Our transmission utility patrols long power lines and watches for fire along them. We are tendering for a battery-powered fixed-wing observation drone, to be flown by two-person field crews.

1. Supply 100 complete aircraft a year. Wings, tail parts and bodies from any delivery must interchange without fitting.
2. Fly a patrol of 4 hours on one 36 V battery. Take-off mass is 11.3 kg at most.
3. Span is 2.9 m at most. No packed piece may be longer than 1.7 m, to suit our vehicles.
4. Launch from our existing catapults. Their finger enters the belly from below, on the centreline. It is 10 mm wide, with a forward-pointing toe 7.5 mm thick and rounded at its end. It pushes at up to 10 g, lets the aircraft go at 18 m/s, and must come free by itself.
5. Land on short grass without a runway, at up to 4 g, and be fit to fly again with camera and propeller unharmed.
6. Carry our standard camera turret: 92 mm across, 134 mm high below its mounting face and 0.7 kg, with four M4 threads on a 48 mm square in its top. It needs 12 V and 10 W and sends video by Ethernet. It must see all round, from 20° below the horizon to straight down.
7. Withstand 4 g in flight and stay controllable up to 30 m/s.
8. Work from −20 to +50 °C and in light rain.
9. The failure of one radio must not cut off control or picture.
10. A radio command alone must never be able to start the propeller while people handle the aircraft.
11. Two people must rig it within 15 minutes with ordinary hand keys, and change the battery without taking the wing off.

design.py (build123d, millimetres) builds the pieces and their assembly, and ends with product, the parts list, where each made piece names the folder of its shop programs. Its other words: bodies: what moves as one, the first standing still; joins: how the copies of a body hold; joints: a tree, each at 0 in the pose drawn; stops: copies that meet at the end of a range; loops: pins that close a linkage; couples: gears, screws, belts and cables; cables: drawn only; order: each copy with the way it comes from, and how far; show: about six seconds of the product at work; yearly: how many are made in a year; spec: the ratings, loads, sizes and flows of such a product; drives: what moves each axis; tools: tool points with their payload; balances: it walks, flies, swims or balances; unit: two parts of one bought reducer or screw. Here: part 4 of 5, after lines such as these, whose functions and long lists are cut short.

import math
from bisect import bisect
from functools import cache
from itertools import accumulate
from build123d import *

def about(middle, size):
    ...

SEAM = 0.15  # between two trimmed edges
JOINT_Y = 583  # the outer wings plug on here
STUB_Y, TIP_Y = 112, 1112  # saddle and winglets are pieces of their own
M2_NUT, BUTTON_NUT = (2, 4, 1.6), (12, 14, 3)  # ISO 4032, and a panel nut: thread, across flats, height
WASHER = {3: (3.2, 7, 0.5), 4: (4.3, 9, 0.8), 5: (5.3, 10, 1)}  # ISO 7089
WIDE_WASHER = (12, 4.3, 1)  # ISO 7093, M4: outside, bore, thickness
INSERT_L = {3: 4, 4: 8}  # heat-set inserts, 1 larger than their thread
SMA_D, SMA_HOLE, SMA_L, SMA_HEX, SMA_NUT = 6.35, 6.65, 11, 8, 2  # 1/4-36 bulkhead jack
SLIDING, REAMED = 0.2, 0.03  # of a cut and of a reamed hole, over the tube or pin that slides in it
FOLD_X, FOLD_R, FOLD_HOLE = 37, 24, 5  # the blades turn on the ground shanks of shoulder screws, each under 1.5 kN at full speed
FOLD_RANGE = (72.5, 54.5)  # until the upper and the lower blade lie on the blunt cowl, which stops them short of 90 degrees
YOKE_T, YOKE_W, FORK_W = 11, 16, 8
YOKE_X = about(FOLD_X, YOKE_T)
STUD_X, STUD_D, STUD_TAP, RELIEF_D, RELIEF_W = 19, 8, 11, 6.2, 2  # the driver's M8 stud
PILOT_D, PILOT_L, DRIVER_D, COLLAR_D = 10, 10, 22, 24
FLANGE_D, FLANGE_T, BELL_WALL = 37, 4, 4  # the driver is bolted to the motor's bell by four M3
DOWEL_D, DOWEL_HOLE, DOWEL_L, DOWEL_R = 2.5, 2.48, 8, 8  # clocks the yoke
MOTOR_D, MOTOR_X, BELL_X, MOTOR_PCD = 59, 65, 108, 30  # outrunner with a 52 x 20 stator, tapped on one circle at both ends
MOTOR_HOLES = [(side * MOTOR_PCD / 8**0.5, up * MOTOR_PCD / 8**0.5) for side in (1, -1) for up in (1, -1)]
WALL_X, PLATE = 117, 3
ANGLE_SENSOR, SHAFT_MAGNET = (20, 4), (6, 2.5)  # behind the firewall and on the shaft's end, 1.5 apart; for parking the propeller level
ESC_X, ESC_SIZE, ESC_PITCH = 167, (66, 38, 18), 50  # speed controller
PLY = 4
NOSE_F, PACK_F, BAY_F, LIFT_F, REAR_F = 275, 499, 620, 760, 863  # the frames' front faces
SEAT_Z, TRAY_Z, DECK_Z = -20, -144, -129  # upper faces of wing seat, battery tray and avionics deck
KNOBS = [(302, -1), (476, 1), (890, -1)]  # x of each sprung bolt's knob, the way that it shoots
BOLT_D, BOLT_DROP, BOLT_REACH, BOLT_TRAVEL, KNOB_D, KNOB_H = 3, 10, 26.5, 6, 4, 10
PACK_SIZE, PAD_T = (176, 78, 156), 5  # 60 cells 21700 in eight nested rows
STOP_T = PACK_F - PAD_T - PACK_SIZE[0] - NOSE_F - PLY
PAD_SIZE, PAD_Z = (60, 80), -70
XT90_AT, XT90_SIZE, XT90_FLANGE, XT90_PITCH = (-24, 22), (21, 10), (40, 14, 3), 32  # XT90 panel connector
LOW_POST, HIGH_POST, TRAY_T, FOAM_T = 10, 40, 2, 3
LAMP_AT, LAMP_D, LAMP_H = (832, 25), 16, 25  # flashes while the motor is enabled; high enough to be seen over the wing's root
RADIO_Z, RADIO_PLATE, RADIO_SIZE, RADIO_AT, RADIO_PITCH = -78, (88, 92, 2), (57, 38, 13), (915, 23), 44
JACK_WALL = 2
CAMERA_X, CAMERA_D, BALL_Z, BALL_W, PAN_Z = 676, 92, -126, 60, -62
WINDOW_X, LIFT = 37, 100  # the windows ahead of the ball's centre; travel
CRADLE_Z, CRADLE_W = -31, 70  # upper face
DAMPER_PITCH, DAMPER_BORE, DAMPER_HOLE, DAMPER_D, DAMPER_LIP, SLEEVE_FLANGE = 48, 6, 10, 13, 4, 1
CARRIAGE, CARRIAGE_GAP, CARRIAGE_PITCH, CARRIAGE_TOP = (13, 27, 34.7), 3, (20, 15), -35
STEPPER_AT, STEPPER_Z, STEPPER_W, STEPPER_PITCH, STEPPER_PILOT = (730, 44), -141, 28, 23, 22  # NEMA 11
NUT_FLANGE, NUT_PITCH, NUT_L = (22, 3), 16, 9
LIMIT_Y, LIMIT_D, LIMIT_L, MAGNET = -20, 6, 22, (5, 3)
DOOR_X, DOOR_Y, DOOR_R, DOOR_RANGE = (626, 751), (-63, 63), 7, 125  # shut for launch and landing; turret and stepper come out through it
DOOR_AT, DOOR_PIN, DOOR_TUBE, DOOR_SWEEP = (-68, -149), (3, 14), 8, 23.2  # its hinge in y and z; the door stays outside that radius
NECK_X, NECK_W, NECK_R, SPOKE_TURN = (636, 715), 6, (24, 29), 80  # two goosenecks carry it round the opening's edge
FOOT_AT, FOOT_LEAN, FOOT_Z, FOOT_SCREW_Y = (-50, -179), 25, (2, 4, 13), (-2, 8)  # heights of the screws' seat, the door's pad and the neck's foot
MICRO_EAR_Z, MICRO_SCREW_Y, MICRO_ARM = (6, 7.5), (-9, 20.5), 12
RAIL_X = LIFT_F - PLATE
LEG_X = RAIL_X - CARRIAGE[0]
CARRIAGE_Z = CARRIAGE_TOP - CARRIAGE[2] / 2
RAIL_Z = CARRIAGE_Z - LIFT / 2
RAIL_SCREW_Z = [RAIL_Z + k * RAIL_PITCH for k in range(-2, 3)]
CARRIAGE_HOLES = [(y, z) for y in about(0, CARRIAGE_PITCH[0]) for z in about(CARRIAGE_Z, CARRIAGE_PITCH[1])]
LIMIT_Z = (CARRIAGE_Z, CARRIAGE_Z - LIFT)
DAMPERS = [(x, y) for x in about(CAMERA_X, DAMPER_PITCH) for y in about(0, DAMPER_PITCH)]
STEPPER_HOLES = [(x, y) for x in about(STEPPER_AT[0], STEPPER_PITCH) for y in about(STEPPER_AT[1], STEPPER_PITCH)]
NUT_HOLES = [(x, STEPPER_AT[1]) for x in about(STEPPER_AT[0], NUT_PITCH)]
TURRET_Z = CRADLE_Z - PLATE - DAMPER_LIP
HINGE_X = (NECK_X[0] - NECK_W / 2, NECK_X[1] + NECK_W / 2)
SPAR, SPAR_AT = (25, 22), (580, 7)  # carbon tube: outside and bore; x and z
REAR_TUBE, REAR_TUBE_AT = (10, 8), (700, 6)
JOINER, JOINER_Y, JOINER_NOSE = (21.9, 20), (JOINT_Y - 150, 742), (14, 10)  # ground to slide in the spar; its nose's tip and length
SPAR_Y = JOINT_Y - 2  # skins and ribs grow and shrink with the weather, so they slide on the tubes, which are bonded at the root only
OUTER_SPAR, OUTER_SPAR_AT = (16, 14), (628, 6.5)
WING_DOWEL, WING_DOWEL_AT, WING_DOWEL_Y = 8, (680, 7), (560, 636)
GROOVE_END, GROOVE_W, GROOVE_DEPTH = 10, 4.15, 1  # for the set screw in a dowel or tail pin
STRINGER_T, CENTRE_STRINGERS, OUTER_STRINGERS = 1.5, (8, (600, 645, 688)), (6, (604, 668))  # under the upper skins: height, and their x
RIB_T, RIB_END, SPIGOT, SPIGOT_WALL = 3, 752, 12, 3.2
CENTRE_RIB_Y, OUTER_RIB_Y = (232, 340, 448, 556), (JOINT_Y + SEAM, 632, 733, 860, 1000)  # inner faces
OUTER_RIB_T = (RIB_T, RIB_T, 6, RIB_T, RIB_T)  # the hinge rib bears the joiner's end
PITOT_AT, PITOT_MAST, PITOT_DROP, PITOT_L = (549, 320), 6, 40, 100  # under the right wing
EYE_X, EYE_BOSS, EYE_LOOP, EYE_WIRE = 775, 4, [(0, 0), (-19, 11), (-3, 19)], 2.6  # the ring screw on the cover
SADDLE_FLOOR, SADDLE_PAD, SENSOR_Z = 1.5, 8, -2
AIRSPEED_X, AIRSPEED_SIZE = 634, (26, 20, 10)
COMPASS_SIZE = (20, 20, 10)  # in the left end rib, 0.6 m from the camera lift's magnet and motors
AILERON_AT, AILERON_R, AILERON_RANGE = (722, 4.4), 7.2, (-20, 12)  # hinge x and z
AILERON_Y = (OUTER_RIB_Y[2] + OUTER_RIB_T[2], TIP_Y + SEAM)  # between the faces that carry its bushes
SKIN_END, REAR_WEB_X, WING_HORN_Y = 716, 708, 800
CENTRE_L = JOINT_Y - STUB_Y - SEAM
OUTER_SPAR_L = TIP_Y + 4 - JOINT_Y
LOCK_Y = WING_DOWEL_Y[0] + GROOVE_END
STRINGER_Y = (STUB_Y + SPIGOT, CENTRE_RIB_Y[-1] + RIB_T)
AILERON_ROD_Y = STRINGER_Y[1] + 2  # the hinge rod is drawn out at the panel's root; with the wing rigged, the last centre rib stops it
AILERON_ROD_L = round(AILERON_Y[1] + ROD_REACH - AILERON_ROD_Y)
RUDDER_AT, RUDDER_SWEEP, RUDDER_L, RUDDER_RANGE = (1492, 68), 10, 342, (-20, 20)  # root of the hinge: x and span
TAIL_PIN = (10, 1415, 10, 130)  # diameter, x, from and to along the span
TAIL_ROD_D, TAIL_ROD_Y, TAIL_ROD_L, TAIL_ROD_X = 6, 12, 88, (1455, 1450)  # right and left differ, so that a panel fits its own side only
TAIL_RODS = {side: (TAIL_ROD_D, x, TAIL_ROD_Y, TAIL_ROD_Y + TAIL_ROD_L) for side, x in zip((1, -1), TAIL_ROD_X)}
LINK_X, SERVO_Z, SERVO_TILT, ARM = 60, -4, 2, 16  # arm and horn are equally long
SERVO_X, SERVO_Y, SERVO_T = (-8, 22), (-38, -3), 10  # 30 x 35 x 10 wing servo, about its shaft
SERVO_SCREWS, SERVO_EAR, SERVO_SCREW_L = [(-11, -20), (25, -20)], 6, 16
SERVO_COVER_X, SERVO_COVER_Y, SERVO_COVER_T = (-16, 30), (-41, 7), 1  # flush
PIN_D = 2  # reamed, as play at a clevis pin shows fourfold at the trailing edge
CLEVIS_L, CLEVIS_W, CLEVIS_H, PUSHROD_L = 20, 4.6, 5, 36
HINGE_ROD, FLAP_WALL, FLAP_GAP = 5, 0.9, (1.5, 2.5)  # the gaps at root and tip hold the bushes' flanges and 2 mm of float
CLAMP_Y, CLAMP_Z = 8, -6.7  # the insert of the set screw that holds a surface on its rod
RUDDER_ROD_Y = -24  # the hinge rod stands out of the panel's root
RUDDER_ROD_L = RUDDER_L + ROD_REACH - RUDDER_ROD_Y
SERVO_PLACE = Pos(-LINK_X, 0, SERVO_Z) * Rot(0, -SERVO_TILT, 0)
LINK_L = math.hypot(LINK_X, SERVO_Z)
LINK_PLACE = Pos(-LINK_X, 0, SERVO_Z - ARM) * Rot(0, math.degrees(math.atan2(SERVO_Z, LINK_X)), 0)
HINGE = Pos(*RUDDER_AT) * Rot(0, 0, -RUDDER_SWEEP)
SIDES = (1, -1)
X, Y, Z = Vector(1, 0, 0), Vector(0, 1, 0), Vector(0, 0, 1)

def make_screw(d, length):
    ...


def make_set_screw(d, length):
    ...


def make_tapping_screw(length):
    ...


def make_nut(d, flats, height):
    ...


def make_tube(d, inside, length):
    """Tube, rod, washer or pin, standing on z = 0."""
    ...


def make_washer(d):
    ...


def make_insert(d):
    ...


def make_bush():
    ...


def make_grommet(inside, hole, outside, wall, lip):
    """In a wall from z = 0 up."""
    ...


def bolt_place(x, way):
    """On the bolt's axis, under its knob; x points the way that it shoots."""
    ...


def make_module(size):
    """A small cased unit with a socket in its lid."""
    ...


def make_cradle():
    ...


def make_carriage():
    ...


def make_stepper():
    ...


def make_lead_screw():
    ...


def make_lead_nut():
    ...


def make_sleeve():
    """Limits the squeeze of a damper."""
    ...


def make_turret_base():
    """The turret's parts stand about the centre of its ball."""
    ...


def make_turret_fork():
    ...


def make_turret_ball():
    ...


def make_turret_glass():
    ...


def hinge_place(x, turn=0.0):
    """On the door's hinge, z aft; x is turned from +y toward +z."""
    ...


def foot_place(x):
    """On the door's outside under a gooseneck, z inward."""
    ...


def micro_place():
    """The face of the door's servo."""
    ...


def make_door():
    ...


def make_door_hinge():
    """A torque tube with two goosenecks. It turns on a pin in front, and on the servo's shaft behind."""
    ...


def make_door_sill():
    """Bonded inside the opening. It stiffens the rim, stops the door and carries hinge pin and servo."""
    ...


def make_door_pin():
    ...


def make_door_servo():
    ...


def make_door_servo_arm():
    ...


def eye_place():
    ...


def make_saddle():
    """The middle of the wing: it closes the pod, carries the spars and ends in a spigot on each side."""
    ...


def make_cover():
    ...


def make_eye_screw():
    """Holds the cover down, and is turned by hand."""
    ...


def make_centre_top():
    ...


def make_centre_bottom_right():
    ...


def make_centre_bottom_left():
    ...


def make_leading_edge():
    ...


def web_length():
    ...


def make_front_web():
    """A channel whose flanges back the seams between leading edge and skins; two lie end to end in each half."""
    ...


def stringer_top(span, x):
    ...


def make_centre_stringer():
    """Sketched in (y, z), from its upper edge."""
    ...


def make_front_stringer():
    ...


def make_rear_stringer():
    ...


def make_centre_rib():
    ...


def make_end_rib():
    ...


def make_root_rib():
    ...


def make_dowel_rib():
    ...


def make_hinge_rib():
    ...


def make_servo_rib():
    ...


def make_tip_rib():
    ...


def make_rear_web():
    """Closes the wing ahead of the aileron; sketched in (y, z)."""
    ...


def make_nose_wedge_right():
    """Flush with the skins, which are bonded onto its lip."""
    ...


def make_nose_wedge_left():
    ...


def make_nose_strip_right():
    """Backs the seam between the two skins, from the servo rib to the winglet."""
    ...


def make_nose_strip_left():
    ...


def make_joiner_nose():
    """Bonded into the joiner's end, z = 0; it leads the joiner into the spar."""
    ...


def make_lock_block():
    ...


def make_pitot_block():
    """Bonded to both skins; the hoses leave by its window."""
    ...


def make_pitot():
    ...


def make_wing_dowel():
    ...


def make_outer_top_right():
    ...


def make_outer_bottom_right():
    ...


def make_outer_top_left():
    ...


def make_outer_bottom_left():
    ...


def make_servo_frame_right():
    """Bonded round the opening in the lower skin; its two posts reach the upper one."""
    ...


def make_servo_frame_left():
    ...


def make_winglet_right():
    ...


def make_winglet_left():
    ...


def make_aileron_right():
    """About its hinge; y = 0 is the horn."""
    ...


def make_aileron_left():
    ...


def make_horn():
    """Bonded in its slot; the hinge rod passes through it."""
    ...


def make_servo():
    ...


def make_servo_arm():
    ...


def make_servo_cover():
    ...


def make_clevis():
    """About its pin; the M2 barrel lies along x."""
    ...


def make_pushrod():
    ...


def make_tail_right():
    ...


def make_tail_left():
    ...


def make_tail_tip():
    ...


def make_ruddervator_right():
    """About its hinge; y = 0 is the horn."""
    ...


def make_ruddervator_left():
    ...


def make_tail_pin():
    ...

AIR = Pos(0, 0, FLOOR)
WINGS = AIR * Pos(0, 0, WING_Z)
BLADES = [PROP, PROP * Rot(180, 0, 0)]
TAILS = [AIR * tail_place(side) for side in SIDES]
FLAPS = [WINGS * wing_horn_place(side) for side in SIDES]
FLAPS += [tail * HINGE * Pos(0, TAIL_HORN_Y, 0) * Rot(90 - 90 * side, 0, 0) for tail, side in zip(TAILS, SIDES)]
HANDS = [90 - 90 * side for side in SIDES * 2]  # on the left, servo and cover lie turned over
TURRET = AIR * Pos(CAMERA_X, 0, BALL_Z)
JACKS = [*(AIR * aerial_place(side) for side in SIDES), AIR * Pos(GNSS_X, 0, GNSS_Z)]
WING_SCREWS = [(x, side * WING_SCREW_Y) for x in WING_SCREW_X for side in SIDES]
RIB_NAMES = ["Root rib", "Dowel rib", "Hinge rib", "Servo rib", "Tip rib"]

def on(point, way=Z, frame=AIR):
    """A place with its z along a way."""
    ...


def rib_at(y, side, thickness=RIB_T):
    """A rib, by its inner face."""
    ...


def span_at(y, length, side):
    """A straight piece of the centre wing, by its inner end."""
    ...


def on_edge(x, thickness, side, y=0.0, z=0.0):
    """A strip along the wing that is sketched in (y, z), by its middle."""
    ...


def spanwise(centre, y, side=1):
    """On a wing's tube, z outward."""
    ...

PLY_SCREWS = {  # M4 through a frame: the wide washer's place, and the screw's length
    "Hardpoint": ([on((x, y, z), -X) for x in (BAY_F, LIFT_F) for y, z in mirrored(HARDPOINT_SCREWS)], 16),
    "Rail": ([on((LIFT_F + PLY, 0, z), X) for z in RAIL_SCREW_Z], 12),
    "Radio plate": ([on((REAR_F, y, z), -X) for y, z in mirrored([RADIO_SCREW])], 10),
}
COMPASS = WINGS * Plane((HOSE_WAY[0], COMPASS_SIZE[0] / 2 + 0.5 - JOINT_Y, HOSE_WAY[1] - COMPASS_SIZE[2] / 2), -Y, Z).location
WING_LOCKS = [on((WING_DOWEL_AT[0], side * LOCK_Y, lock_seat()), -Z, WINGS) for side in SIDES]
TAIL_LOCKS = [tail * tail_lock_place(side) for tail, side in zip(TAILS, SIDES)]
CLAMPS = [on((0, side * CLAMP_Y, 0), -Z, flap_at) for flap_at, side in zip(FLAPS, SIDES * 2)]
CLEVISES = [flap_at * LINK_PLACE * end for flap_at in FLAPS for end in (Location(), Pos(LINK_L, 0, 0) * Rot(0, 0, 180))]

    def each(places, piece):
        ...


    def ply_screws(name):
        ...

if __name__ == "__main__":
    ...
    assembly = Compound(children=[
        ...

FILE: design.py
        on((RAIL_X, 0, CARRIAGE_Z)) * make_carriage(),  # Carriage-1
        *ply_screws("Rail"),  # Rail screw
        *each(PLY_SCREWS["Rail"][0], make_tube(*WIDE_WASHER)),  # Rail washer
        on((0, 0, CRADLE_Z - PLATE)) * make_cradle(),  # Cradle-1
        *each([on((LEG_X - PLATE, y, z), -X) for y, z in CARRIAGE_HOLES], make_screw(3, 6)),  # Carriage screw
        on((LEG_X - PLATE, LIMIT_Y, CARRIAGE_Z), X) * make_tube(MAGNET[0], 0, MAGNET[1]),  # Magnet-1
        *each([on((LEG_X + 2, LIMIT_Y, z), X) for z in LIMIT_Z], make_tube(LIMIT_D, 0, LIMIT_L)),  # End switch
        on((*STEPPER_AT, STEPPER_Z)) * make_stepper(),  # Stepper-1
        on((*STEPPER_AT, STEPPER_Z)) * make_lead_screw(),  # Lead screw-1
        on((*STEPPER_AT, CRADLE_Z)) * make_lead_nut(),  # Lead nut-1
        *each([on((x, y, STEPPER_Z + PLATE)) for x, y in STEPPER_HOLES], make_screw(2.5, 6)),  # Stepper screw
        *each([on((x, y, CRADLE_Z + NUT_FLANGE[1])) for x, y in NUT_HOLES], make_screw(3, 6)),  # Nut screw
        *each([on((x, y, CRADLE_Z - PLATE)) for x, y in DAMPERS], make_grommet(DAMPER_BORE, DAMPER_HOLE, DAMPER_D, PLATE, DAMPER_LIP)),  # Damper
        *each([on((x, y, TURRET_Z)) for x, y in DAMPERS], make_sleeve()),  # Damper sleeve
        *each([on((x, y, CRADLE_Z + DAMPER_LIP + SLEEVE_FLANGE)) for x, y in DAMPERS], make_screw(4, 20)),  # Turret screw
        TURRET * make_turret_base(),  # Turret base-1
        TURRET * make_turret_fork(),  # Turret fork-1
        TURRET * make_turret_ball(),  # Turret ball-1
        TURRET * make_turret_glass(),  # Turret glass-1
        AIR * make_door_sill(),  # Door sill-1
        AIR * make_door_hinge(),  # Door hinge-1
        AIR * hinge_place(BAY_F + PLY + 1) * make_door_pin(),  # Door pin-1
        AIR * micro_place() * make_door_servo(),  # Door servo-1
        AIR * hinge_place(HINGE_X[1], SPOKE_TURN) * make_door_servo_arm(),  # Door servo arm-1
        *each([AIR * micro_place() * Pos(0, y, MICRO_EAR_Z[1]) for y in MICRO_SCREW_Y], make_tapping_screw(6.5)),  # Door servo screw
        AIR * make_door(),  # Door-1
        *each([on((0, y, FOOT_Z[0]), -Z, AIR * foot_place(x)) for x in NECK_X for y in FOOT_SCREW_Y], make_tapping_screw(9.5)),  # Door screw

        AIR * make_saddle(),  # Saddle-1
        *each([on((x, y, SEAT_Z + SADDLE_PAD)) for x, y in WING_SCREWS], make_washer(5)),  # Wing washer
        *each([on((x, y, SEAT_Z + SADDLE_PAD + WASHER[5][2])) for x, y in WING_SCREWS], make_screw(5, 25)),  # Wing screw
        AIR * make_cover(),  # Cover-1
        AIR * eye_place() * Pos(0, 0, -EYE_BOSS) * make_insert(4),  # Cover insert-1
        AIR * eye_place() * make_eye_screw(),  # Ring screw-1
        COMPASS * make_module(COMPASS_SIZE),  # Compass-1
        on((AIRSPEED_X, 0, SENSOR_Z)) * make_module(AIRSPEED_SIZE),  # Airspeed sensor-1
        spanwise(SPAR_AT, -SPAR_Y) * make_tube(*SPAR, 2 * SPAR_Y),  # Main spar-1
        spanwise(REAR_TUBE_AT, -SPAR_Y) * make_tube(*REAR_TUBE, 2 * SPAR_Y),  # Rear spar-1
        *each([rib_at(y, side) for side in SIDES for y in CENTRE_RIB_Y], make_centre_rib()),  # Centre rib
        *each([rib_at(JOINT_Y - RIB_T, side) for side in SIDES], make_end_rib()),  # End rib
        *each([span_at(STUB_Y + SPIGOT + k * web_length(), web_length(), side) for side in SIDES for k in (0, 1)], make_front_web()),  # Front web
        *each([on_edge(x, STRINGER_T, side, STRINGER_Y[0], stringer_top(0, x)) for side in SIDES for x in CENTRE_STRINGERS[1]], make_centre_stringer()),  # Centre stringer
        *each([span_at(STUB_Y + SEAM, CENTRE_L, side) for side in SIDES], make_leading_edge()),  # Leading edge
        *each([span_at(STUB_Y + SEAM, CENTRE_L, side) for side in SIDES], make_centre_top()),  # Centre top
        span_at(STUB_Y + SEAM, CENTRE_L, 1) * make_centre_bottom_right(),  # Centre bottom right-1
        span_at(STUB_Y + SEAM, CENTRE_L, -1) * make_centre_bottom_left(),  # Centre bottom left-1
        *each([WINGS * Pos(0, side * LOCK_Y, 0) for side in SIDES], make_lock_block()),  # Lock block
        *each(WING_LOCKS + TAIL_LOCKS, make_insert(3)),  # Lock insert
        *each([on((WING_DOWEL_AT[0], side * LOCK_Y, WING_DOWEL_AT[1] - WING_DOWEL / 2 + GROOVE_DEPTH - 8), -Z, WINGS) for side in SIDES], make_set_screw(3, 8)),  # Wing lock screw
        WINGS * Pos(0, PITOT_AT[1], 0) * make_pitot_block(),  # Pitot block-1
        WINGS * Pos(*PITOT_AT, 0) * make_pitot(),  # Pitot tube-1
        *each([spanwise(SPAR_AT, JOINER_Y[0], side) for side in SIDES], make_tube(*JOINER, JOINER_Y[1] - JOINER_Y[0])),  # Joiner
        *each([spanwise(SPAR_AT, JOINER_Y[0], side) for side in SIDES], make_joiner_nose()),  # Joiner nose
        *each([spanwise(OUTER_SPAR_AT, OUTER_RIB_Y[0], side) for side in SIDES], make_tube(*OUTER_SPAR, OUTER_SPAR_L)),  # Outer spar
        *each([spanwise(WING_DOWEL_AT, WING_DOWEL_Y[0], side) for side in SIDES], make_wing_dowel()),  # Wing dowel
        *each([rib_at(OUTER_RIB_Y[0], side) for side in SIDES], make_root_rib()),  # Root rib
        *each([rib_at(OUTER_RIB_Y[1], side) for side in SIDES], make_dowel_rib()),  # Dowel rib
        *each([rib_at(OUTER_RIB_Y[2], side, OUTER_RIB_T[2]) for side in SIDES], make_hinge_rib()),  # Hinge rib
        *each([rib_at(OUTER_RIB_Y[3], side) for side in SIDES], make_servo_rib()),  # Servo rib
        *each([rib_at(OUTER_RIB_Y[4], side) for side in SIDES], make_tip_rib()),  # Tip rib
        *each([on_edge(REAR_WEB_X + RIB_T / 2, RIB_T, side) for side in SIDES], make_rear_web()),  # Rear web
        *each([on_edge(OUTER_STRINGERS[1][0], STRINGER_T, side) for side in SIDES], make_front_stringer()),  # Front stringer
        *each([on_edge(OUTER_STRINGERS[1][1], STRINGER_T, side) for side in SIDES], make_rear_stringer()),  # Rear stringer
        WINGS * make_nose_wedge_right(),  # Nose wedge right-1
        WINGS * make_nose_wedge_left(),  # Nose wedge left-1
        WINGS * make_nose_strip_right(),  # Nose strip right-1
        WINGS * make_nose_strip_left(),  # Nose strip left-1
        WINGS * make_outer_top_right(),  # Outer top right-1
        WINGS * make_outer_top_left(),  # Outer top left-1
        WINGS * make_outer_bottom_right(),  # Outer bottom right-1
        WINGS * make_outer_bottom_left(),  # Outer bottom left-1
        WINGS * make_servo_frame_right(),  # Servo frame right-1
        WINGS * make_servo_frame_left(),  # Servo frame left-1
        WINGS * make_winglet_right(),  # Winglet right-1
        WINGS * make_winglet_left(),  # Winglet left-1
        FLAPS[0] * make_aileron_right(),  # Aileron right-1
        FLAPS[1] * make_aileron_left(),  # Aileron left-1
        *each([spanwise(AILERON_AT, AILERON_ROD_Y, side) for side in SIDES], make_tube(HINGE_ROD - 0.05, 0, AILERON_ROD_L)),  # Aileron rod
        *each([on((AILERON_AT[0], side * y, AILERON_AT[1]), Y * side * way, WINGS) for side in SIDES for y, way in zip(AILERON_Y, SIDES)], make_bush()),  # Aileron bush

        *each([on((TAIL_PIN[1], TAIL_PIN[3], 0), -Y, tail) for tail in TAILS], make_tail_pin()),  # Tail pin
        *each([on((x, end, 0), -Y, tail) for tail, (_, x, _, end) in zip(TAILS, TAIL_RODS.values())], make_tube(TAIL_ROD_D, 0, TAIL_ROD_L)),  # Tail rod
        TAILS[0] * make_tail_right(),  # Tail right-1
        TAILS[1] * make_tail_left(),  # Tail left-1
        *each(TAILS, make_tail_tip()),  # Tail tip
        *each([lock * Pos(0, 0, -1) for lock in TAIL_LOCKS], make_set_screw(3, 6)),  # Tail lock screw
        FLAPS[2] * make_ruddervator_right(),  # Ruddervator right-1
        FLAPS[3] * make_ruddervator_left(),  # Ruddervator left-1
        *each([on((0, RUDDER_ROD_Y, 0), Y, tail * HINGE) for tail in TAILS], make_tube(HINGE_ROD - 0.05, 0, RUDDER_ROD_L)),  # Ruddervator rod
        *each([on((0, y, 0), Y * way, tail * HINGE) for tail in TAILS for y, way in zip((0, RUDDER_L), SIDES)], make_bush()),  # Ruddervator bush

        *each([flap_at * SERVO_PLACE * Rot(hand, 0, 0) for flap_at, hand in zip(FLAPS, HANDS)], make_servo()),  # Servo
        *each([flap_at * Pos(-LINK_X, 0, SERVO_Z) * Rot(0, 0, hand) for flap_at, hand in zip(FLAPS, HANDS)], make_servo_arm()),  # Servo arm
        *each([flap_at * SERVO_PLACE * Pos(0, 0, -(SERVO_T + SERVO_COVER_T) / 2) * Rot(hand, 0, 0) for flap_at, hand in zip(FLAPS, HANDS)], make_servo_cover()),  # Servo cover
        *each([on((x, side * y, -SERVO_T / 2 - SERVO_COVER_T), -Z, flap_at * SERVO_PLACE) for flap_at, side in zip(FLAPS, SIDES * 2) for x, y in SERVO_SCREWS], make_tapping_screw(SERVO_SCREW_L)),  # Servo screw
        *each([flap_at * Rot(90, 0, 0) for flap_at in FLAPS], make_horn()),  # Horn
        *each([clamp * Pos(0, 0, -CLAMP_Z) for clamp in CLAMPS], make_insert(3)),  # Hinge insert
        *each([clamp * Pos(0, 0, (HINGE_ROD - 0.05) / 2 + 4) for clamp in CLAMPS], make_set_screw(3, 4)),  # Hinge screw
        *each(CLEVISES, make_clevis()),  # Clevis
        *each([on((0, -CLEVIS_W / 2, 0), Y, clevis) for clevis in CLEVISES], make_tube(PIN_D - REAMED, 0, CLEVIS_W)),  # Clevis pin
        *each([on(((LINK_L - PUSHROD_L) / 2, 0, 0), -X, flap_at * LINK_PLACE) for flap_at in FLAPS], make_pushrod()),  # Pushrod
        *each([on((CLEVIS_L, 0, 0), X, clevis) for clevis in CLEVISES], make_nut(*M2_NUT)),  # Pushrod nut
    ])


# ================================================================ product
GREY, WHITE, BLACK = "#a6a8b8 paint", "white paint", "black paint"
PC, ASA, NYLON, WOOD = "PC", "ASA", "PA12", "plywood"
SHEET, ALLOY, LAMINATE = "aluminium 5052-H32", "aluminium 7075-T6", "phenolic laminate"
CARBON = 1.55e-3  # grams a cubic millimetre
HANDED = ("right", "left")
SURFACES = ["right aileron", "left aileron", "right ruddervator", "left ruddervator"]


def made(material, finish, *names):
    return {name: {"folder": name.lower().replace(" ", "_"), "material": material, "finish": finish} for name in names}


def both(*names):
    return [f"{name} {hand}" for name in names for hand in HANDED]


def standard(size, *names):
    return {name: {"bought": size} for name in names}


def bought(name, material, finish, grams, threads=(), **more):
    return {"bought": name, "material": material, "finish": finish, "grams": grams, **({"threads": list(threads)} if threads else {}), **more}


def carbon(d, inside, length, fit=""):
    name = f"carbon tube {d:g} x {inside:g}" if inside else f"carbon rod {d:g}"
    return bought(f"{name}, {length:g} long{fit}", "carbon fibre", "black plastic", round(CARBON * math.pi / 4 * (d * d - inside * inside) * length))


def thread(d, start, way, length, male=False, pitch=None):
    return {"male": male, "d": d, "pitch": pitch or {2: 0.4, 2.5: 0.45, 3: 0.5, 4: 0.7, 5: 0.8, 8: 1.25}[d], "from": list(start),
        "to": list(Vector(start) + way * length)}


def at(frame, *point):
    return list((frame * Pos(*point)).position)


def toward(frame, way):
    return list((frame * Pos(way)).position - frame.position)


def copies(name, *numbers):
    return [f"{name}-{k}" for k in numbers or (1,)]


def first(name, count):
    return copies(name, *range(1, count + 1))


def numbered(name, k, count):
    """The copies that belong to side or surface k."""
    return copies(name, *range(count * (k - 1) + 1, count * k + 1))


def pair(name, k):
    return numbered(name, k, 2)


def one(*names):
    return [f"{name}-1" for name in names]


def joined(how, copy, *others):
    return [[copy, other, how] for other in others]


def put(what, way=None, travel=30, **more):
    return {"put": [what] if isinstance(what, str) else what, **({"from": list(way), "travel": travel} if way is not None else {}), **more}


def group(name, steps, way=None, travel=30, **more):
    return [{"group": name, "steps": steps}, put("@" + name, way, travel, **more)]


def screwed(name, numbers, way, travel=30):
    return [put(copies(name + " washer", *numbers), way, 10), put(copies(name + " screw", *numbers), way, travel)]


SMA_PITCH = 25.4 / 36
MOTOR = "brushless outrunner motor 5220, 190 rpm/V, 36 V, 1600 W, with two shielded ball bearings and a tapped bell"
FOLDING_BLADE = "carbon folding propeller blade 21.5 x 10 with an 8 mm aluminium root"
SERVO = "digital wing servo 30 x 10 x 35, 7.4 V, 1.05 N m, steel gears, magnetic encoder, plug-in lead"
MICRO_SERVO = "digital micro servo 23.5 x 8 x 17, 7.4 V, 0.5 N m, steel gears, plug-in lead"
STEPPER = "NEMA 11 stepper 12 V 0.7 A with lead screw Tr6 x 2 and nut"
CAMERA = "stabilised day and thermal camera turret, 40x zoom, H.265 video over Ethernet, 12 V 10 W, with motors, encoders and slip ring"
BATTERY = "lithium-ion battery 10S6P 21700, 36 V 30 Ah, with protection board, 60 A fuse, balance lead, thermistor and lifting loop"
BUSH = "flanged plain bush 5 x 7 x 5, flange 11, polyamide"
RAIL = "profile rail and carriage miniature 12, 128 long, rail tapped M4 from below"
LATCH = "sprung canopy latch, 3 mm bolt"
BUTTON = "momentary push button 12 mm, IP67, 24 V 2 A"
JACK = "SMA bulkhead jack with nut"
AERIAL_THREAD = thread(SMA_D, (0, 0, SMA_NUT + 0.3), Z, SMA_L - JACK_WALL - SMA_NUT, pitch=SMA_PITCH)

pieces = {
    **made(PC, GREY, *both("Pod", "Boom")),
    **made(ASA, GREY, "Leading edge", "Centre top", *both("Centre bottom", "Outer top", "Outer bottom")),
    **made(ASA, "grey plastic", "Rear web", "Centre stringer", "Front stringer", "Rear stringer"),
    **made(NYLON, GREY, "Tail cone", "Front hatch", "Rear hatch", "Saddle", "Tail tip", "Front skid", "Rear skid", "Button cup", "Door",
        *both("Nose wedge", "Winglet", "Aileron", "Tail", "Ruddervator")),
    **made(NYLON, "dark grey plastic", "Nose ring", "Boom ring", "Crown strip", "Boom spine", "Ledge", "Door sill", "Door hinge", "Front web", "Joiner nose",
        "Lock block", "Pitot block", *both("Duct", "Servo frame", "Nose strip")),
    **made(NYLON, WHITE, "Cowl", "Spinner", "Spinner back"),
    **made(NYLON, BLACK, "Cover"),
    **made(WOOD, "plywood", "Nose frame", "Pack frame", "Bay frame", "Lift frame", "Rear frame", "Pack tray", "Pack keel", "Hook keel", "Deck", "Seat",
        "Pack doubler", "Centre rib", "End rib", *RIB_NAMES),
    **made(SHEET, "aluminium", "Firewall", "Lift plate", "Cradle", "Radio plate", "Horn"),
    **made(ALLOY, "aluminium", "Driver", "Yoke", "Hook", "Hardpoint", "Wing dowel", "Tail pin", "Seat pin"),
    **made(LAMINATE, "dark grey plastic", "Avionics tray"),
    **made(LAMINATE, GREY, "Servo cover"),
    **made("FR4", "green", "Power board"),
    **standard("ISO4762 M2.5x6", "Stepper screw"),
    **standard("ISO4762 M3x6", "Tray screw", "Carriage screw", "Nut screw"),
    **standard("ISO4762 M3x8", "Controller screw", "Cowl screw", "Deck screw", "Socket screw", "Driver screw"),
    **standard("ISO4762 M3x14", "Radio screw"),
    **standard("ISO4762 M3x25", "Spinner screw"),
    **standard("ISO4762 M4x8", "Motor screw"),
    **standard("ISO4762 M4x10", "Firewall screw"),
    **standard("ISO4762 M4x12", "Hook screw"),
    **standard("ISO10642 M4x12", "Heel screw"),
    **standard("ISO4762 M4x20", "Turret screw"),
    **standard("ISO4762 M5x25", "Wing screw"),
    **{f"{name} screw": {"bought": f"ISO4762 M4x{length}"} for name, (_, length) in PLY_SCREWS.items()},
    **{f"{name} washer": bought("large washer ISO7093 M4, 12 x 1", "steel", "zinc steel", 0.77) for name in PLY_SCREWS},
    **standard("ISO7089 M4", "Hook washer", "Blade washer"),
    **standard("ISO7089 M3", "Socket washer"),
    **standard("ISO7089 M5", "Wing washer"),
    **standard("ISO4026 M3x6", "Tail lock screw"),
    **standard("ISO4026 M3x8", "Wing lock screw"),
    **standard("ISO4032 M2", "Pushrod nut"),
    **standard("ISO10511 M4", "Blade nut"),
    **standard("ISO7040 M8", "Yoke nut"),
    **standard(f"ISO2338 {DOWEL_D}x{DOWEL_L}", "Yoke dowel"),
    **standard(f"INSERT M3x{INSERT_L[3]}", "Lock insert", "Hinge insert"),
    **standard(f"INSERT M4x{INSERT_L[4]}", "Firewall insert", "Cover insert"),
    **standard("CLINCH M3", "Radio nut"),
    **standard("CLINCH M4", "Clinch nut"),
    **standard(f"TAPPING 2.2x{SERVO_SCREW_L}", "Servo screw"),
    **standard("TAPPING 2.2x6.5", "Door servo screw"),
    **standard("TAPPING 2.2x9.5", "Door screw"),
    **standard("ISO2338 {}x{}".format(*DOOR_PIN), "Door pin"),
    **standard(f"ROD M2x{PUSHROD_L}", "Pushrod"),
    **standard("MAGNET {}x{}".format(*MAGNET), "Magnet"),
    "Motor stator": bought(MOTOR, "aluminium", "black paint", 85, [thread(4, (WALL_X, y, z), -X, 6.5) for y, z in MOTOR_HOLES]),
    "Motor windings": bought(MOTOR, "copper", "copper", 215),
    "Motor bell": bought(MOTOR, "steel", "black paint", 160, [thread(3, (MOTOR_X, y, z), X, BELL_WALL) for y, z in MOTOR_HOLES]),
    "Shaft magnet": bought("magnet {} x {}, magnetised across, for the angle sensor".format(*SHAFT_MAGNET), "steel", "nickel", 0.5),
    "Angle sensor": bought("potted magnetic angle sensor {} x {}, 5 V, with lead".format(*ANGLE_SENSOR), "ABS", "black plastic", 2),
    "Blade screw": bought(f"shoulder screw {FOLD_HOLE} x {YOKE_W}, M4, 12.9", "alloy steel 12.9", "blackened steel", 4.9, [thread(4, (0, 0, -2), -Z, 6, True)]),
    "Hinge screw": bought("set screw M3 x 4 with a nylon tip", "steel", "blackened steel", 0.15, [thread(3, (0, 0, 0), -Z, 4, True)]),
    "Speed controller": bought("potted speed controller 10S, 60 A, IP55, with current limit, brake, propeller parking by an angle sensor and an enable input that switches its gate drivers",
        "aluminium", "black paint", 75, [thread(3, (x, 0, 0), Z, 6) for x in about(0, ESC_PITCH)]),
    "Blade": bought(FOLDING_BLADE, "carbon fibre", "#2c2c2e plastic", 25),
    "Blade root": bought(FOLDING_BLADE, "aluminium", "chrome", 7),
    "Battery": bought(BATTERY, "lithium-ion cells", "#27508c plastic", 4300),
    "Battery loop": bought(BATTERY, "fabric", "black plastic", 4),
    "Strap": bought("hook-and-loop strap 25 wide", "fabric", "black plastic", 9, flexible=True),
    "Battery pad": bought("self-adhesive foam pad {} x {} x {}".format(*PAD_SIZE, PAD_T), "foam", "black rubber", 1),
    "Battery stop": bought("self-adhesive foam block {} x {} x {}".format(*PAD_SIZE, STOP_T), "foam", "black rubber", 8),
    "Autopilot pad": bought("double-sided damping foam 72 x 36 x 3", "foam", "black rubber", 1.5),
    "Receiver pad": bought("double-sided damping foam 36 x 20 x 3", "foam", "black rubber", 0.5),
    "Network pad": bought("double-sided damping foam 20 x 22 x 3", "foam", "black rubber", 0.3),
    "Hatch seal": bought("self-adhesive soft polyurethane foam tape 5 x 3", "foam", "black rubber", 1),
    "Battery socket": bought("XT90 panel connector with captive M3 nuts, 90 A", "PA6", "yellow plastic", 12,
        [thread(3, (PLY, y, 0), X, XT90_FLANGE[2]) for y in about(0, XT90_PITCH)]),
    "Battery plug": bought("XT90-S anti-spark connector, 90 A", "PA6", "yellow plastic", 10),
    "Socket": bought("keyed blind-mate socket 12 mm with floating contacts, 12 poles, 3 A", "PA6", "black plastic", 3),
    "Plug": bought("keyed blind-mate plug 12 mm, 12 poles, 3 A", "PA6", "black plastic", 3),
    "Grommet": bought("rubber grommet 14 for a 17 hole in 4 mm", "rubber EPDM", "black rubber", 1),
    "Wide grommet": bought("rubber grommet 19 for a 22 hole in 4 mm", "rubber EPDM", "black rubber", 1.4),
    "Firewall grommet": bought("rubber grommet 14 for a 17 hole in 3 mm", "rubber EPDM", "black rubber", 1),
    "Strain relief": bought("split strain-relief grommet for a 3.5 cable, for a 7 hole in 4 mm", "rubber EPDM", "black rubber", 0.4),
    "Low standoff": bought(f"hexagon standoff M3 x {LOW_POST}", "aluminium", "aluminium", 0.6, [thread(3, (0, 0, 0), Z, LOW_POST)]),
    "High standoff": bought(f"hexagon standoff M3 x {HIGH_POST} with a 6 mm stud", "aluminium", "aluminium", 2.9,
        [thread(3, (0, 0, HIGH_POST), -Z, 6), thread(3, (0, 0, 0), -Z, 6, True)]),
    "Autopilot": bought("autopilot with two inertial units and barometer, 5 V 2.5 W", "ABS", "#d9641e plastic", 73),
    "Satellite receiver": bought("multi-band GNSS receiver, 5 V 0.7 W", "ABS", "black plastic", 18),
    "Network switch": bought("three-port 100 Mbit/s Ethernet switch, 12 V 0.5 W", "ABS", "black plastic", 7),
    "Compass": bought("three-axis compass module, 5 V 0.1 W", "ABS", "black plastic", 5),
    "Airspeed sensor": bought("differential pressure sensor module, 5 V 0.1 W", "ABS", "black plastic", 6),
    "Pitot tube": bought("pitot-static tube 4 x 100 on a 6 mm mast", "aluminium", "aluminium", 7),
    "Radio": bought("IP radio modem for video and data, with Ethernet and serial port, 12 V 6 W", "aluminium", "aluminium", 50),
    "Antenna jack": bought(JACK, "brass", "brass", 3, [thread(SMA_D, (0, 0, 0), Z, SMA_L, True, SMA_PITCH)]),
    "Jack nut": bought("SMA nut 1/4-36", "brass", "brass", 0.4, [thread(SMA_D, (0, 0, 0), Z, SMA_NUT, pitch=SMA_PITCH)]),
    "Link antenna": bought("dipole antenna 18 x 105 with SMA plug", "ABS", "black plastic", 18, [AERIAL_THREAD]),
    "Satellite antenna": bought("helical GNSS antenna 31 x 32 with SMA plug", "ABS", "black plastic", 17, [AERIAL_THREAD]),
    "Arming button": bought(BUTTON, "stainless steel", "stainless steel", 7, [thread(12, (0, 0, 0), -Z, 12, True, 0.75)]),
    "Button nut": bought("panel nut M12 x 0.75", "brass", "nickel", 1.5, [thread(12, (0, 0, 0), Z, 3, pitch=0.75)]),
    "Arming lamp": bought(f"red flashing LED beacon {LAMP_D} x {LAMP_H}, 5 V 1 W, IP67, with a soft self-adhesive foot", "PC", "red plastic", 6),
    "Latch": bought(LATCH, "PA6", "white plastic", 2),
    "Latch bolt": bought(LATCH, "stainless steel", "white paint", 2.5),
    "Ring screw": bought("ring thumb screw M4 x 11", "stainless steel", "white paint", 5, [thread(4, (0, 0, 0), -Z, 11, True)]),
    "Rail": bought(RAIL, "bearing steel", "ground steel", 83, [thread(4, (0, 0, z - RAIL_Z), -X, 5.5) for z in RAIL_SCREW_Z]),
    "Carriage": bought(RAIL, "bearing steel", "ground steel", 34, [thread(3, (-CARRIAGE[0], y, z - CARRIAGE_Z), X, 3.5) for y, z in CARRIAGE_HOLES]),
    "Stepper": bought(STEPPER, "steel", "black paint", 80, [thread(2.5, (x, y, 0), -Z, 3.5) for x in about(0, STEPPER_PITCH) for y in about(0, STEPPER_PITCH)]),
    "Lead screw": bought(STEPPER, "stainless steel", "stainless steel", 41),
    "Lead nut": bought(STEPPER, "brass", "brass", 11),
    "End switch": bought("Hall end switch 6 x 22, 5 V", "PA6", "black plastic", 2),
    "Damper": bought("silicone vibration isolator grommet 13 x 11", "silicone", "blue rubber", 1.3),
    "Damper sleeve": bought("flanged sleeve 6 x 11 for the isolator, M4", "aluminium", "aluminium", 0.8),
    "Turret base": bought(CAMERA, "aluminium", "dark grey paint", 140, [thread(4, (x - CAMERA_X, y, TURRET_Z - BALL_Z), -Z, 9) for x, y in DAMPERS]),
    "Turret fork": bought(CAMERA, "aluminium", "dark grey paint", 190),
    "Turret ball": bought(CAMERA, "aluminium", "dark grey paint", 360),
    "Turret glass": bought(CAMERA, "glass", "#18243c plastic", 6),
    "Main spar": carbon(*SPAR, 2 * SPAR_Y, ", bore H9"),
    "Rear spar": carbon(*REAR_TUBE, 2 * SPAR_Y),
    "Joiner": carbon(*JOINER, JOINER_Y[1] - JOINER_Y[0], ", ground to h8"),
    "Outer spar": carbon(*OUTER_SPAR, OUTER_SPAR_L),
    "Aileron rod": carbon(HINGE_ROD, 0, AILERON_ROD_L),
    "Ruddervator rod": carbon(HINGE_ROD, 0, RUDDER_ROD_L),
    "Tail rod": carbon(TAIL_ROD_D, 0, TAIL_ROD_L, ", ground to h8"),
    **dict.fromkeys(["Aileron bush", "Ruddervator bush"], bought(BUSH, "PA6", "dark grey plastic", 0.18)),
    "Servo": bought(SERVO, "aluminium", "#8c1c1c paint", 26),
    "Servo arm": bought(SERVO, "aluminium", "aluminium", 2),
    "Door servo": bought(MICRO_SERVO, "aluminium", "#8c1c1c paint", 8.5),
    "Door servo arm": bought(MICRO_SERVO, "aluminium", "aluminium", 0.6),
    "Clevis": bought("clevis M2", "steel", "zinc steel", 1.6, [thread(2, (CLEVIS_L, 0, 0), -X, 10)]),
    "Clevis pin": bought(f"clevis pin {PIN_D - REAMED:g} x {CLEVIS_W}", "steel", "zinc steel", 0.11),
}
pieces["Driver"]["threads"] = [thread(STUD_D, (STUD_X, 0, 0), X, YOKE_X[1] - PILOT_L - RELIEF_W - STUD_X, True)]

SURFACE_COPIES = [[f"{name} {hand}-1", f"{name} rod-{k}"] for name in ("Aileron", "Ruddervator") for k, hand in enumerate(HANDED, 1)]
bodies = {
    "airframe": ["Pod right-1"],
    "propeller": [*one("Motor bell", "Shaft magnet", "Driver", "Yoke dowel", "Spinner back", "Yoke", "Yoke nut", "Spinner", "Spinner screw"), *first("Driver screw", 4),
        *first("Blade screw", 2), *first("Blade washer", 2), *first("Blade nut", 2)],
    "upper blade": ["Blade-1", "Blade root-1"],
    "lower blade": ["Blade-2", "Blade root-2"],
    "cradle": [*one("Carriage", "Cradle", "Magnet", "Lead nut", "Turret base"), *first("Nut screw", 2),
        *(c for name in ("Carriage screw", "Damper", "Damper sleeve", "Turret screw") for c in first(name, 4))],
    "lift screw": ["Lead screw-1"],
    "camera door": [*one("Door", "Door hinge", "Door servo arm"), *first("Door screw", 4)],
    "camera fork": ["Turret fork-1"],
    "camera ball": one("Turret ball", "Turret glass"),
    **{f"bolt {k}": copies("Latch bolt", k) for k in (1, 2, 3)},
}

joints = [
    {"name": "propeller", "type": "hinge", "on": "airframe", "moves": "propeller", "at": at(AIR, MOTOR_X, 0, 0), "axis": [-1, 0, 0]},
    *({"name": f"{name} fold", "type": "hinge", "on": "propeller", "moves": f"{name} blade", "at": at(blade, FOLD_X, 0, FOLD_R), "axis": toward(blade, Y),
        "range": [0, fold_end], "holds_by": "load"}
      for name, blade, fold_end in zip(("upper", "lower"), BLADES, FOLD_RANGE)),
    {"name": "camera door", "type": "hinge", "on": "airframe", "moves": "camera door", "at": at(AIR, HINGE_X[0], *DOOR_AT), "axis": [-1, 0, 0],
        "range": [0, DOOR_RANGE]},
    {"name": "camera lift", "type": "slide", "on": "airframe", "moves": "cradle", "at": at(AIR, LEG_X, 0, CARRIAGE_Z), "axis": [0, 0, -1], "range": [0, LIFT],
        "after": {"camera door": DOOR_RANGE}},
    {"name": "lift screw", "type": "hinge", "on": "airframe", "moves": "lift screw", "at": at(AIR, *STEPPER_AT, STEPPER_Z), "axis": [0, 0, 1]},
    {"name": "camera pan", "type": "hinge", "on": "cradle", "moves": "camera fork", "at": at(AIR, CAMERA_X, 0, PAN_Z), "axis": [0, 0, 1]},
    {"name": "camera tilt", "type": "hinge", "on": "camera fork", "moves": "camera ball", "at": at(TURRET, 0, 0, 0), "axis": [0, -1, 0], "range": [-10, 100]},
    *({"name": f"bolt {k}", "type": "slide", "on": "airframe", "moves": f"bolt {k}", "at": at(AIR * bolt_place(x, way), 0, 0, 0), "axis": [-way, 0, 0],
        "range": [0, BOLT_TRAVEL], "holds_by": [f"Latch-{k}", f"Latch bolt-{k}"]}
      for k, (x, way) in enumerate(KNOBS, 1)),
]
drives = [
    {"joint": "propeller", "by": one("Motor stator", "Motor bell"), "rated": 1.5, "peak": 2.25, "speed": 36000},
    {"joint": "camera door", "by": one("Door servo", "Door servo arm"), "rated": 0.25, "peak": 0.5, "speed": 400},
    {"joint": "camera lift", "by": one("Stepper", "Lead screw"), "rated": 40, "peak": 55, "speed": 25},
    {"joint": "camera pan", "by": one("Turret base", "Turret fork"), "rated": 0.15, "peak": 0.3, "speed": 90},
    {"joint": "camera tilt", "by": one("Turret fork", "Turret ball"), "rated": 0.1, "peak": 0.2, "speed": 90},
]
loops = []
for k, (name, place, travel) in enumerate(zip(SURFACES, FLAPS, [AILERON_RANGE] * 2 + [RUDDER_RANGE] * 2), 1):
    hinge = {"type": "hinge", "axis": toward(place, Y)}
    bodies |= {name: [*SURFACE_COPIES[k - 1], f"Horn-{k}", f"Hinge insert-{k}", f"Hinge screw-{k}"], f"{name} arm": [f"Servo arm-{k}"],
        f"{name} link": [f"Pushrod-{k}", *pair("Pushrod nut", k), *pair("Clevis", k), *pair("Clevis pin", k)]}
    joints += [
        {"name": name, **hinge, "on": "airframe", "moves": name, "at": at(place, 0, 0, 0), "range": list(travel)},
        {"name": f"{name} servo", **hinge, "on": "airframe", "moves": f"{name} arm", "at": at(place, -LINK_X, 0, SERVO_Z)},
        {"name": f"{name} clevis", **hinge, "on": f"{name} arm", "moves": f"{name} link", "at": at(place, -LINK_X, 0, SERVO_Z - ARM)},
    ]
    loops.append({"between": [f"{name} link", name], "at": at(place, 0, 0, -ARM), "axis": hinge["axis"]})
    drives.append({"joint": name, "by": [f"Servo-{k}", f"Servo arm-{k}"], "rated": 0.5, "peak": 1.05, "speed": 400})

# Brass inserts are melted in, not pressed; metal threads without a lock nut get threadlocker or a nylon patch
FRAMES = one("Nose frame", "Pack frame", "Bay frame", "Lift frame", "Rear frame")
joins = [
    *(j for hand in HANDED for j in joined("glue", f"Pod {hand}-1", *FRAMES, *one("Nose ring", "Boom ring", "Crown strip", "Ledge", "Seat"),
        *one("Front skid", "Rear skid", "Door sill"))),
    *(j for hand in HANDED for j in joined("glue", f"Boom {hand}-1", *one("Boom ring", "Boom spine", "Tail cone"))),
    *joined("glue", "Pod right-1", *one("Pod left", "Button cup", "Arming lamp")),
    *joined("glue", "Boom right-1", "Boom left-1"),
    *joined("glue", "Pack tray-1", *FRAMES[:2]),
    *joined("glue", "Deck-1", *FRAMES[1:3]),
    *joined("glue", "Pack doubler-1", *one("Pack frame", "Deck", "Seat")),
    *joined("glue", "Seat-1", *FRAMES[1:4], "Socket-1", *first("Seat pin", 2)),
    *joined("glue", "Door sill-1", *FRAMES[2:4], "Door pin-1"),
    *joined("glue", "Door hinge-1", "Door servo arm-1"),  # the servo's spline draws out of its arm
    *joined("glue", "Nose frame-1", "Battery stop-1"),
    *joined("glue", "Pack frame-1", "Battery pad-1"),
    *joined("press", "Battery socket-1", "Battery plug-1"),  # gripped by its sprung contacts and pulled by hand
    *joined("glue", "Battery-1", "Battery loop-1"),  # taped round the cells, under the wrap
    *joined("tie", "Battery-1", *first("Strap", 2)),  # closed by hook and loop
    *joined("glue", "Ledge-1", "Hatch seal-1"),
    *joined("glue", "Front hatch-1", *first("Latch", 2)),
    *joined("glue", "Rear hatch-1", "Latch-3"),
    *joined("press", "Nose ring-1", *first("Firewall insert", 4)),
    *joined("glue", "Cowl-1", *one(*both("Duct"))),
    *joined("press", "Driver-1", "Yoke dowel-1"),
    *joined("glue", "Motor bell-1", "Shaft magnet-1"),
    *joined("glue", "Firewall-1", "Angle sensor-1"),
    *joined("glue", "Autopilot pad-1", *one("Avionics tray", "Autopilot")),
    *joined("glue", "Receiver pad-1", *one("Avionics tray", "Satellite receiver")),
    *joined("glue", "Network pad-1", *one("Avionics tray", "Network switch")),
    *joined("press", "Radio plate-1", *first("Clinch nut", 2), *first("Radio nut", 4)),  # clinched
    *joined("glue", "Lift frame-1", *first("End switch", 2)),
    *joined("glue", "Cradle-1", "Magnet-1"),
    *joined("press", "Saddle-1", "Cover insert-1"),
    *joined("glue", "Saddle-1", *one("Main spar", "Rear spar", "Plug", "Airspeed sensor")),
    *joined("glue", "End rib-2", "Compass-1"),
    *joined("glue", "Pitot block-1", *one("Centre bottom right", "Centre top", "Pitot tube")),
    *(j for k in range(1, 9) for j in joined("press", f"Clevis-{k}", f"Clevis pin-{k}")),  # fast in one leg; the other springs open by hand
    *([surface, f"{name}-{k}", how] for k, (surface, _) in enumerate(SURFACE_COPIES, 1) for name, how in (("Horn", "glue"), ("Hinge insert", "press"))),
]
for k, hand in enumerate(HANDED, 1):
    centre_ribs, outer_ribs, webs = [*numbered("Centre rib", k, 4), f"End rib-{k}"], [f"{name}-{k}" for name in RIB_NAMES], pair("Front web", k)
    top, bottom, wedge, strip, winglet, tail = (f"{name} {hand}-1" for name in ("Outer top", "Outer bottom", "Nose wedge", "Nose strip", "Winglet", "Tail"))
    joins += [
        *joined("glue", f"Pack keel-{k}", f"Pod {hand}-1", "Pack tray-1", *FRAMES[:2]),
        *joined("glue", f"Hook keel-{k}", f"Pod {hand}-1", "Deck-1", *FRAMES[1:3]),
        *joined("glue", webs[0], *centre_ribs[:2], f"Leading edge-{k}"),
        *joined("glue", webs[1], *centre_ribs[2:], f"Leading edge-{k}"),
        *(j for stringer in numbered("Centre stringer", k, 3) for j in joined("glue", stringer, *centre_ribs[:4], f"Centre top-{k}")),
        *(j for skin in (f"Centre top-{k}", f"Centre bottom {hand}-1") for j in joined("glue", skin, "Saddle-1", *centre_ribs, *webs, f"Lock block-{k}")),
        *joined("glue", f"Centre top-{k}", f"Centre bottom {hand}-1"),
        *joined("glue", f"Leading edge-{k}", "Saddle-1", f"End rib-{k}"),
        *joined("glue", f"End rib-{k}", f"Socket-{k + 1}", f"Lock block-{k}"),
        *joined("press", f"Lock block-{k}", f"Lock insert-{k}"),
        *(j for tube in ("Outer spar", "Joiner", "Wing dowel") for j in joined("glue", f"{tube}-{k}", *outer_ribs[:2])),
        *joined("glue", f"Joiner-{k}", f"Joiner nose-{k}"),
        *joined("glue", f"Rear web-{k}", *outer_ribs[3:]),
        *joined("glue", wedge, *outer_ribs[:4]),
        *(j for name in ("Front stringer", "Rear stringer") for j in joined("glue", f"{name}-{k}", *outer_ribs[1:], top)),
        *(j for skin in (top, bottom) for j in joined("glue", skin, *outer_ribs, f"Rear web-{k}", wedge, strip, winglet)),
        *joined("glue", bottom, top),
        *joined("glue", f"Servo frame {hand}-1", bottom, top),
        *joined("glue", f"Root rib-{k}", f"Plug-{k + 1}"),
        *(j for seat, bush in zip((f"Hinge rib-{k}", winglet, tail, f"Tail tip-{k}"), pair("Aileron bush", k) + pair("Ruddervator bush", k))
            for j in joined("glue", seat, bush)),
        *joined("glue", "Tail cone-1", f"Tail pin-{k}", f"Tail rod-{k}", f"Socket-{k + 3}"),
        *joined("glue", tail, f"Tail tip-{k}", f"Plug-{k + 3}"),
        *joined("press", tail, f"Lock insert-{k + 2}"),
    ]


def fit_surface(k, inward):
    """A control surface goes between its two bushes from behind, and its hinge rod in from the panel's root."""
    (surface, hinge_rod), down = SURFACE_COPIES[k - 1], toward(FLAPS[k - 1], -Z)
    steps = [put(surface), put([f"Horn-{k}", f"Hinge insert-{k}"], down, 20)]
    return [*group(SURFACES[k - 1], steps, toward(FLAPS[k - 1], X), 70), put(hinge_rod, inward, AILERON_ROD_L), put(f"Hinge screw-{k}", down, 10)]


def fit_blade(k):
    outward, along = toward(BLADES[k - 1], Z), Vector(toward(BLADES[k - 1], Y))
    return [put([f"Blade-{k}", f"Blade root-{k}"], outward), put(f"Blade screw-{k}", along),
        *(put(f"Blade {name}-{k}", -along) for name in ("washer", "nut"))]


def fit_servo(k):
    place = FLAPS[k - 1]
    down, sideways = toward(place * SERVO_PLACE, -Z), toward(place, Y)
    link = [put(f"Pushrod-{k}")]
    link += [put(end, toward(place * LINK_PLACE, X * way), 15) for name in ("Pushrod nut", "Clevis") for end, way in zip(pair(name, k), (-1, 1))]
    return [put([f"Servo-{k}", f"Servo arm-{k}"], down), put(f"Servo cover-{k}", down), put(pair("Servo screw", k), down), *group(f"link {k}", link, down, 20),
        put(pair("Clevis pin", k), sideways, 10)]


def centre_panel(k, hand, out):
    return [
        *(put(rib, out, JOINT_Y) for rib in numbered("Centre rib", k, 4)),
        put(numbered("Centre stringer", k, 3), Z),
        *(put(web, -X) for web in pair("Front web", k)),
        *group(f"end rib {k}", [put(f"End rib-{k}"), put([f"Socket-{k + 1}", f"Lock block-{k}", *["Compass-1"] * (hand == "left")], -out),
            put(f"Lock insert-{k}", -Z, 10)], out, 40),
        put(f"Leading edge-{k}", -X),
        put(f"Centre bottom {hand}-1", -Z),
        *([put("Pitot block-1", Z), put("Pitot tube-1", -Z)] if k == 1 else []),
        put(f"Centre top-{k}", Z),
    ]


def outer_panel(k, hand, out):
    return group(f"{hand} wing", [
        put(f"Outer spar-{k}"),
        put(f"Root rib-{k}", -out),
        put(f"Plug-{k + 1}", out),
        *(put(f"{name}-{k}", out, TIP_Y - JOINT_Y + 20) for name in RIB_NAMES[1:]),
        put([f"Joiner-{k}", f"Wing dowel-{k}"], -out, 170),
        put(f"Joiner nose-{k}", -out),
        put(f"Rear web-{k}", X),
        put([f"Front stringer-{k}", f"Rear stringer-{k}"], Z),
        put([f"Nose wedge {hand}-1", f"Nose strip {hand}-1"], -X),
        put(f"Aileron bush-{2 * k - 1}", out, 10),
        *group(f"{hand} lower skin", [put(f"Outer bottom {hand}-1"), put(f"Servo frame {hand}-1", Z)], -Z, 40),
        put(f"Outer top {hand}-1", Z),
        *group(f"{hand} winglet", [put(f"Winglet {hand}-1"), put(f"Aileron bush-{2 * k}", -out, 10)], out, 30),
        *fit_surface(k, -out),
        *fit_servo(k),
    ], out, 170) + [put(f"Wing lock screw-{k}", -Z, 15)]


def tail_panel(k, hand, tail):
    out, along, face = toward(tail, Y), toward(tail * HINGE, Y), toward(TAIL_LOCKS[k - 1], Z)
    return group(f"{hand} tail", [
        put(f"Tail {hand}-1"),
        put(f"Plug-{k + 3}", toward(tail, -Y), 20),
        put(f"Lock insert-{k + 2}", face, 10),
        put(f"Ruddervator bush-{2 * k - 1}", along, 10),
        *group(f"{hand} tail tip", [put(f"Tail tip-{k}"), put(f"Ruddervator bush-{2 * k}", toward(tail * HINGE, -Y), 10)], along, 30),
        *fit_surface(k + 2, -Vector(along)),
        *fit_servo(k + 2),
    ], out, 100) + [put(f"Tail lock screw-{k}", face, 15)]


def with_grommets(k):
    return [put(FRAMES[k - 1]), put(pair("Wide grommet", k) if k <= 2 else pair("Grommet", k - 2), X, 12)]


def with_hardpoints(k):
    return [put(pair("Hardpoint", k), X), *screwed("Hardpoint", range(4 * k - 3, 4 * k + 1), -X)]


def with_jack(k, path):
    return [put(f"Antenna jack-{k}", path=path), put(f"Jack nut-{k}", toward(JACKS[k - 1], Z))]


order = [
    *with_grommets(2),
    put("Battery pad-1", -X),
    put("Hook-1", X),
    *screwed("Hook", (1, 2), -X),
    put(first("Hook keel", 2), X),
    put("Battery socket-1", X),
    *screwed("Socket", (1, 2), -X),
    put("Pack tray-1", -X),
    put(first("Strap", 2), in_place="threaded"),  # they stay in the tray, and lie open over the hatch's rim while the pack goes in
    put(first("Pack keel", 2), -Z),
    *group("nose frame", [*with_grommets(1), put("Battery stop-1", X)], -X, 30),
    *group("deck", [put("Deck-1"), put(first("Low standoff", 4), Z), put(first("Deck screw", 4), -Z)], X, 30),
    put("Pack doubler-1", Z),
    *group("camera bay", [
        *with_grommets(4),
        *with_hardpoints(2),
        put("Lift plate-1", -X),
        put(one("Rail", "Carriage"), -X),
        *screwed("Rail", range(1, 6), X),
        put(first("End switch", 2), X),
        *group("cradle", [put("Cradle-1"), put("Magnet-1", -X, 10), put(first("Damper", 4), Z, 15), put(first("Damper sleeve", 4), Z, 15)], -X, 30),
        put(first("Carriage screw", 4), -X),
        *group("seat", [put("Seat-1"), put(["Socket-1", *first("Seat pin", 2)], -Z)], Z, 30),
        *group("bay frame", [*with_grommets(3), *with_hardpoints(1)], -Z, 30),
    ], X, 30),
    put(first("Heel screw", 2), X),
    *group("door sill", [
        put("Door sill-1"),
        *group("door hinge", [put("Door hinge-1"), put(one("Door servo", "Door servo arm"), X, 10)], toward(micro_place(), X), 30),
        put("Door pin-1", -X, 20),
        put(first("Door servo screw", 2), X, 10),
    ], -Z, 80),
    put("Ledge-1", Z),
    *group("right shell", [put("Pod right-1"), put("Button cup-1", -Y), put("Arming button-1", Y), put("Button nut-1", -Y)], Y, 120),
    *group("radio frame", [
        *with_grommets(5),
        *group("radio plate", [put("Radio plate-1"), put(first("Clinch nut", 2), X, 10), put(first("Radio nut", 4), -Z, 10)], X, 30),
        *screwed("Radio plate", (1, 2), -X),
    ], -Y, 120),
    *group("nose ring", [put("Nose ring-1"), put(first("Firewall insert", 4), -X, 15)], -Y, 100),
    *group("boom ring", [put("Boom ring-1"), *(step for k in (1, 2) for step in with_jack(k, [toward(JACKS[k - 1], -Z * 12), [60, 0, 0]]))], -Y, 100),
    put("Crown strip-1", -Y),
    put("Pod left-1", -Y, 120),
    put("Boom right-1", Y, 100),
    put("Boom spine-1", -Y, 80),
    *group("tail cone", [
        put("Tail cone-1"),
        *with_jack(3, [[0, 0, -14], [-60, 0, 0]]),
        *(put([f"Tail pin-{k}", f"Tail rod-{k}", f"Socket-{k + 3}"], toward(tail, Y), 50) for k, tail in enumerate(TAILS, 1)),
    ], -Y, 60),
    put("Boom left-1", -Y, 100),
    put(one("Front skid", "Rear skid"), -Z),
    put("Hatch seal-1", Z),
    put("Arming lamp-1", Z),
    *(put(f"Radio-{k}", path=[[0, 0, 18], [0, -side * RADIO_AT[1], 0], [0, 0, 80]]) for k, side in enumerate(SIDES, 1)),
    put(first("Radio screw", 4), Z, 90),
    put("Power board-1", path=[[0, 0, 104], [12, 0, 0], [0, 0, 70]]),
    put(first("High standoff", 4), Z, 170),
    *group("avionics", [put("Avionics tray-1"), put(one("Autopilot pad", "Receiver pad", "Network pad"), Z),
        put(one("Autopilot", "Satellite receiver", "Network switch"), Z)], path=[[0, 0, 62], [12, 0, 0], [0, 0, 70]]),
    put(first("Tray screw", 4), Z, 130),
    put(first("Strain relief", 2), X, 12),
    put(one("Stepper", "Lead screw"), -Z, 180),
    put(first("Stepper screw", 4), Z, 130),
    put("Lead nut-1", Z),
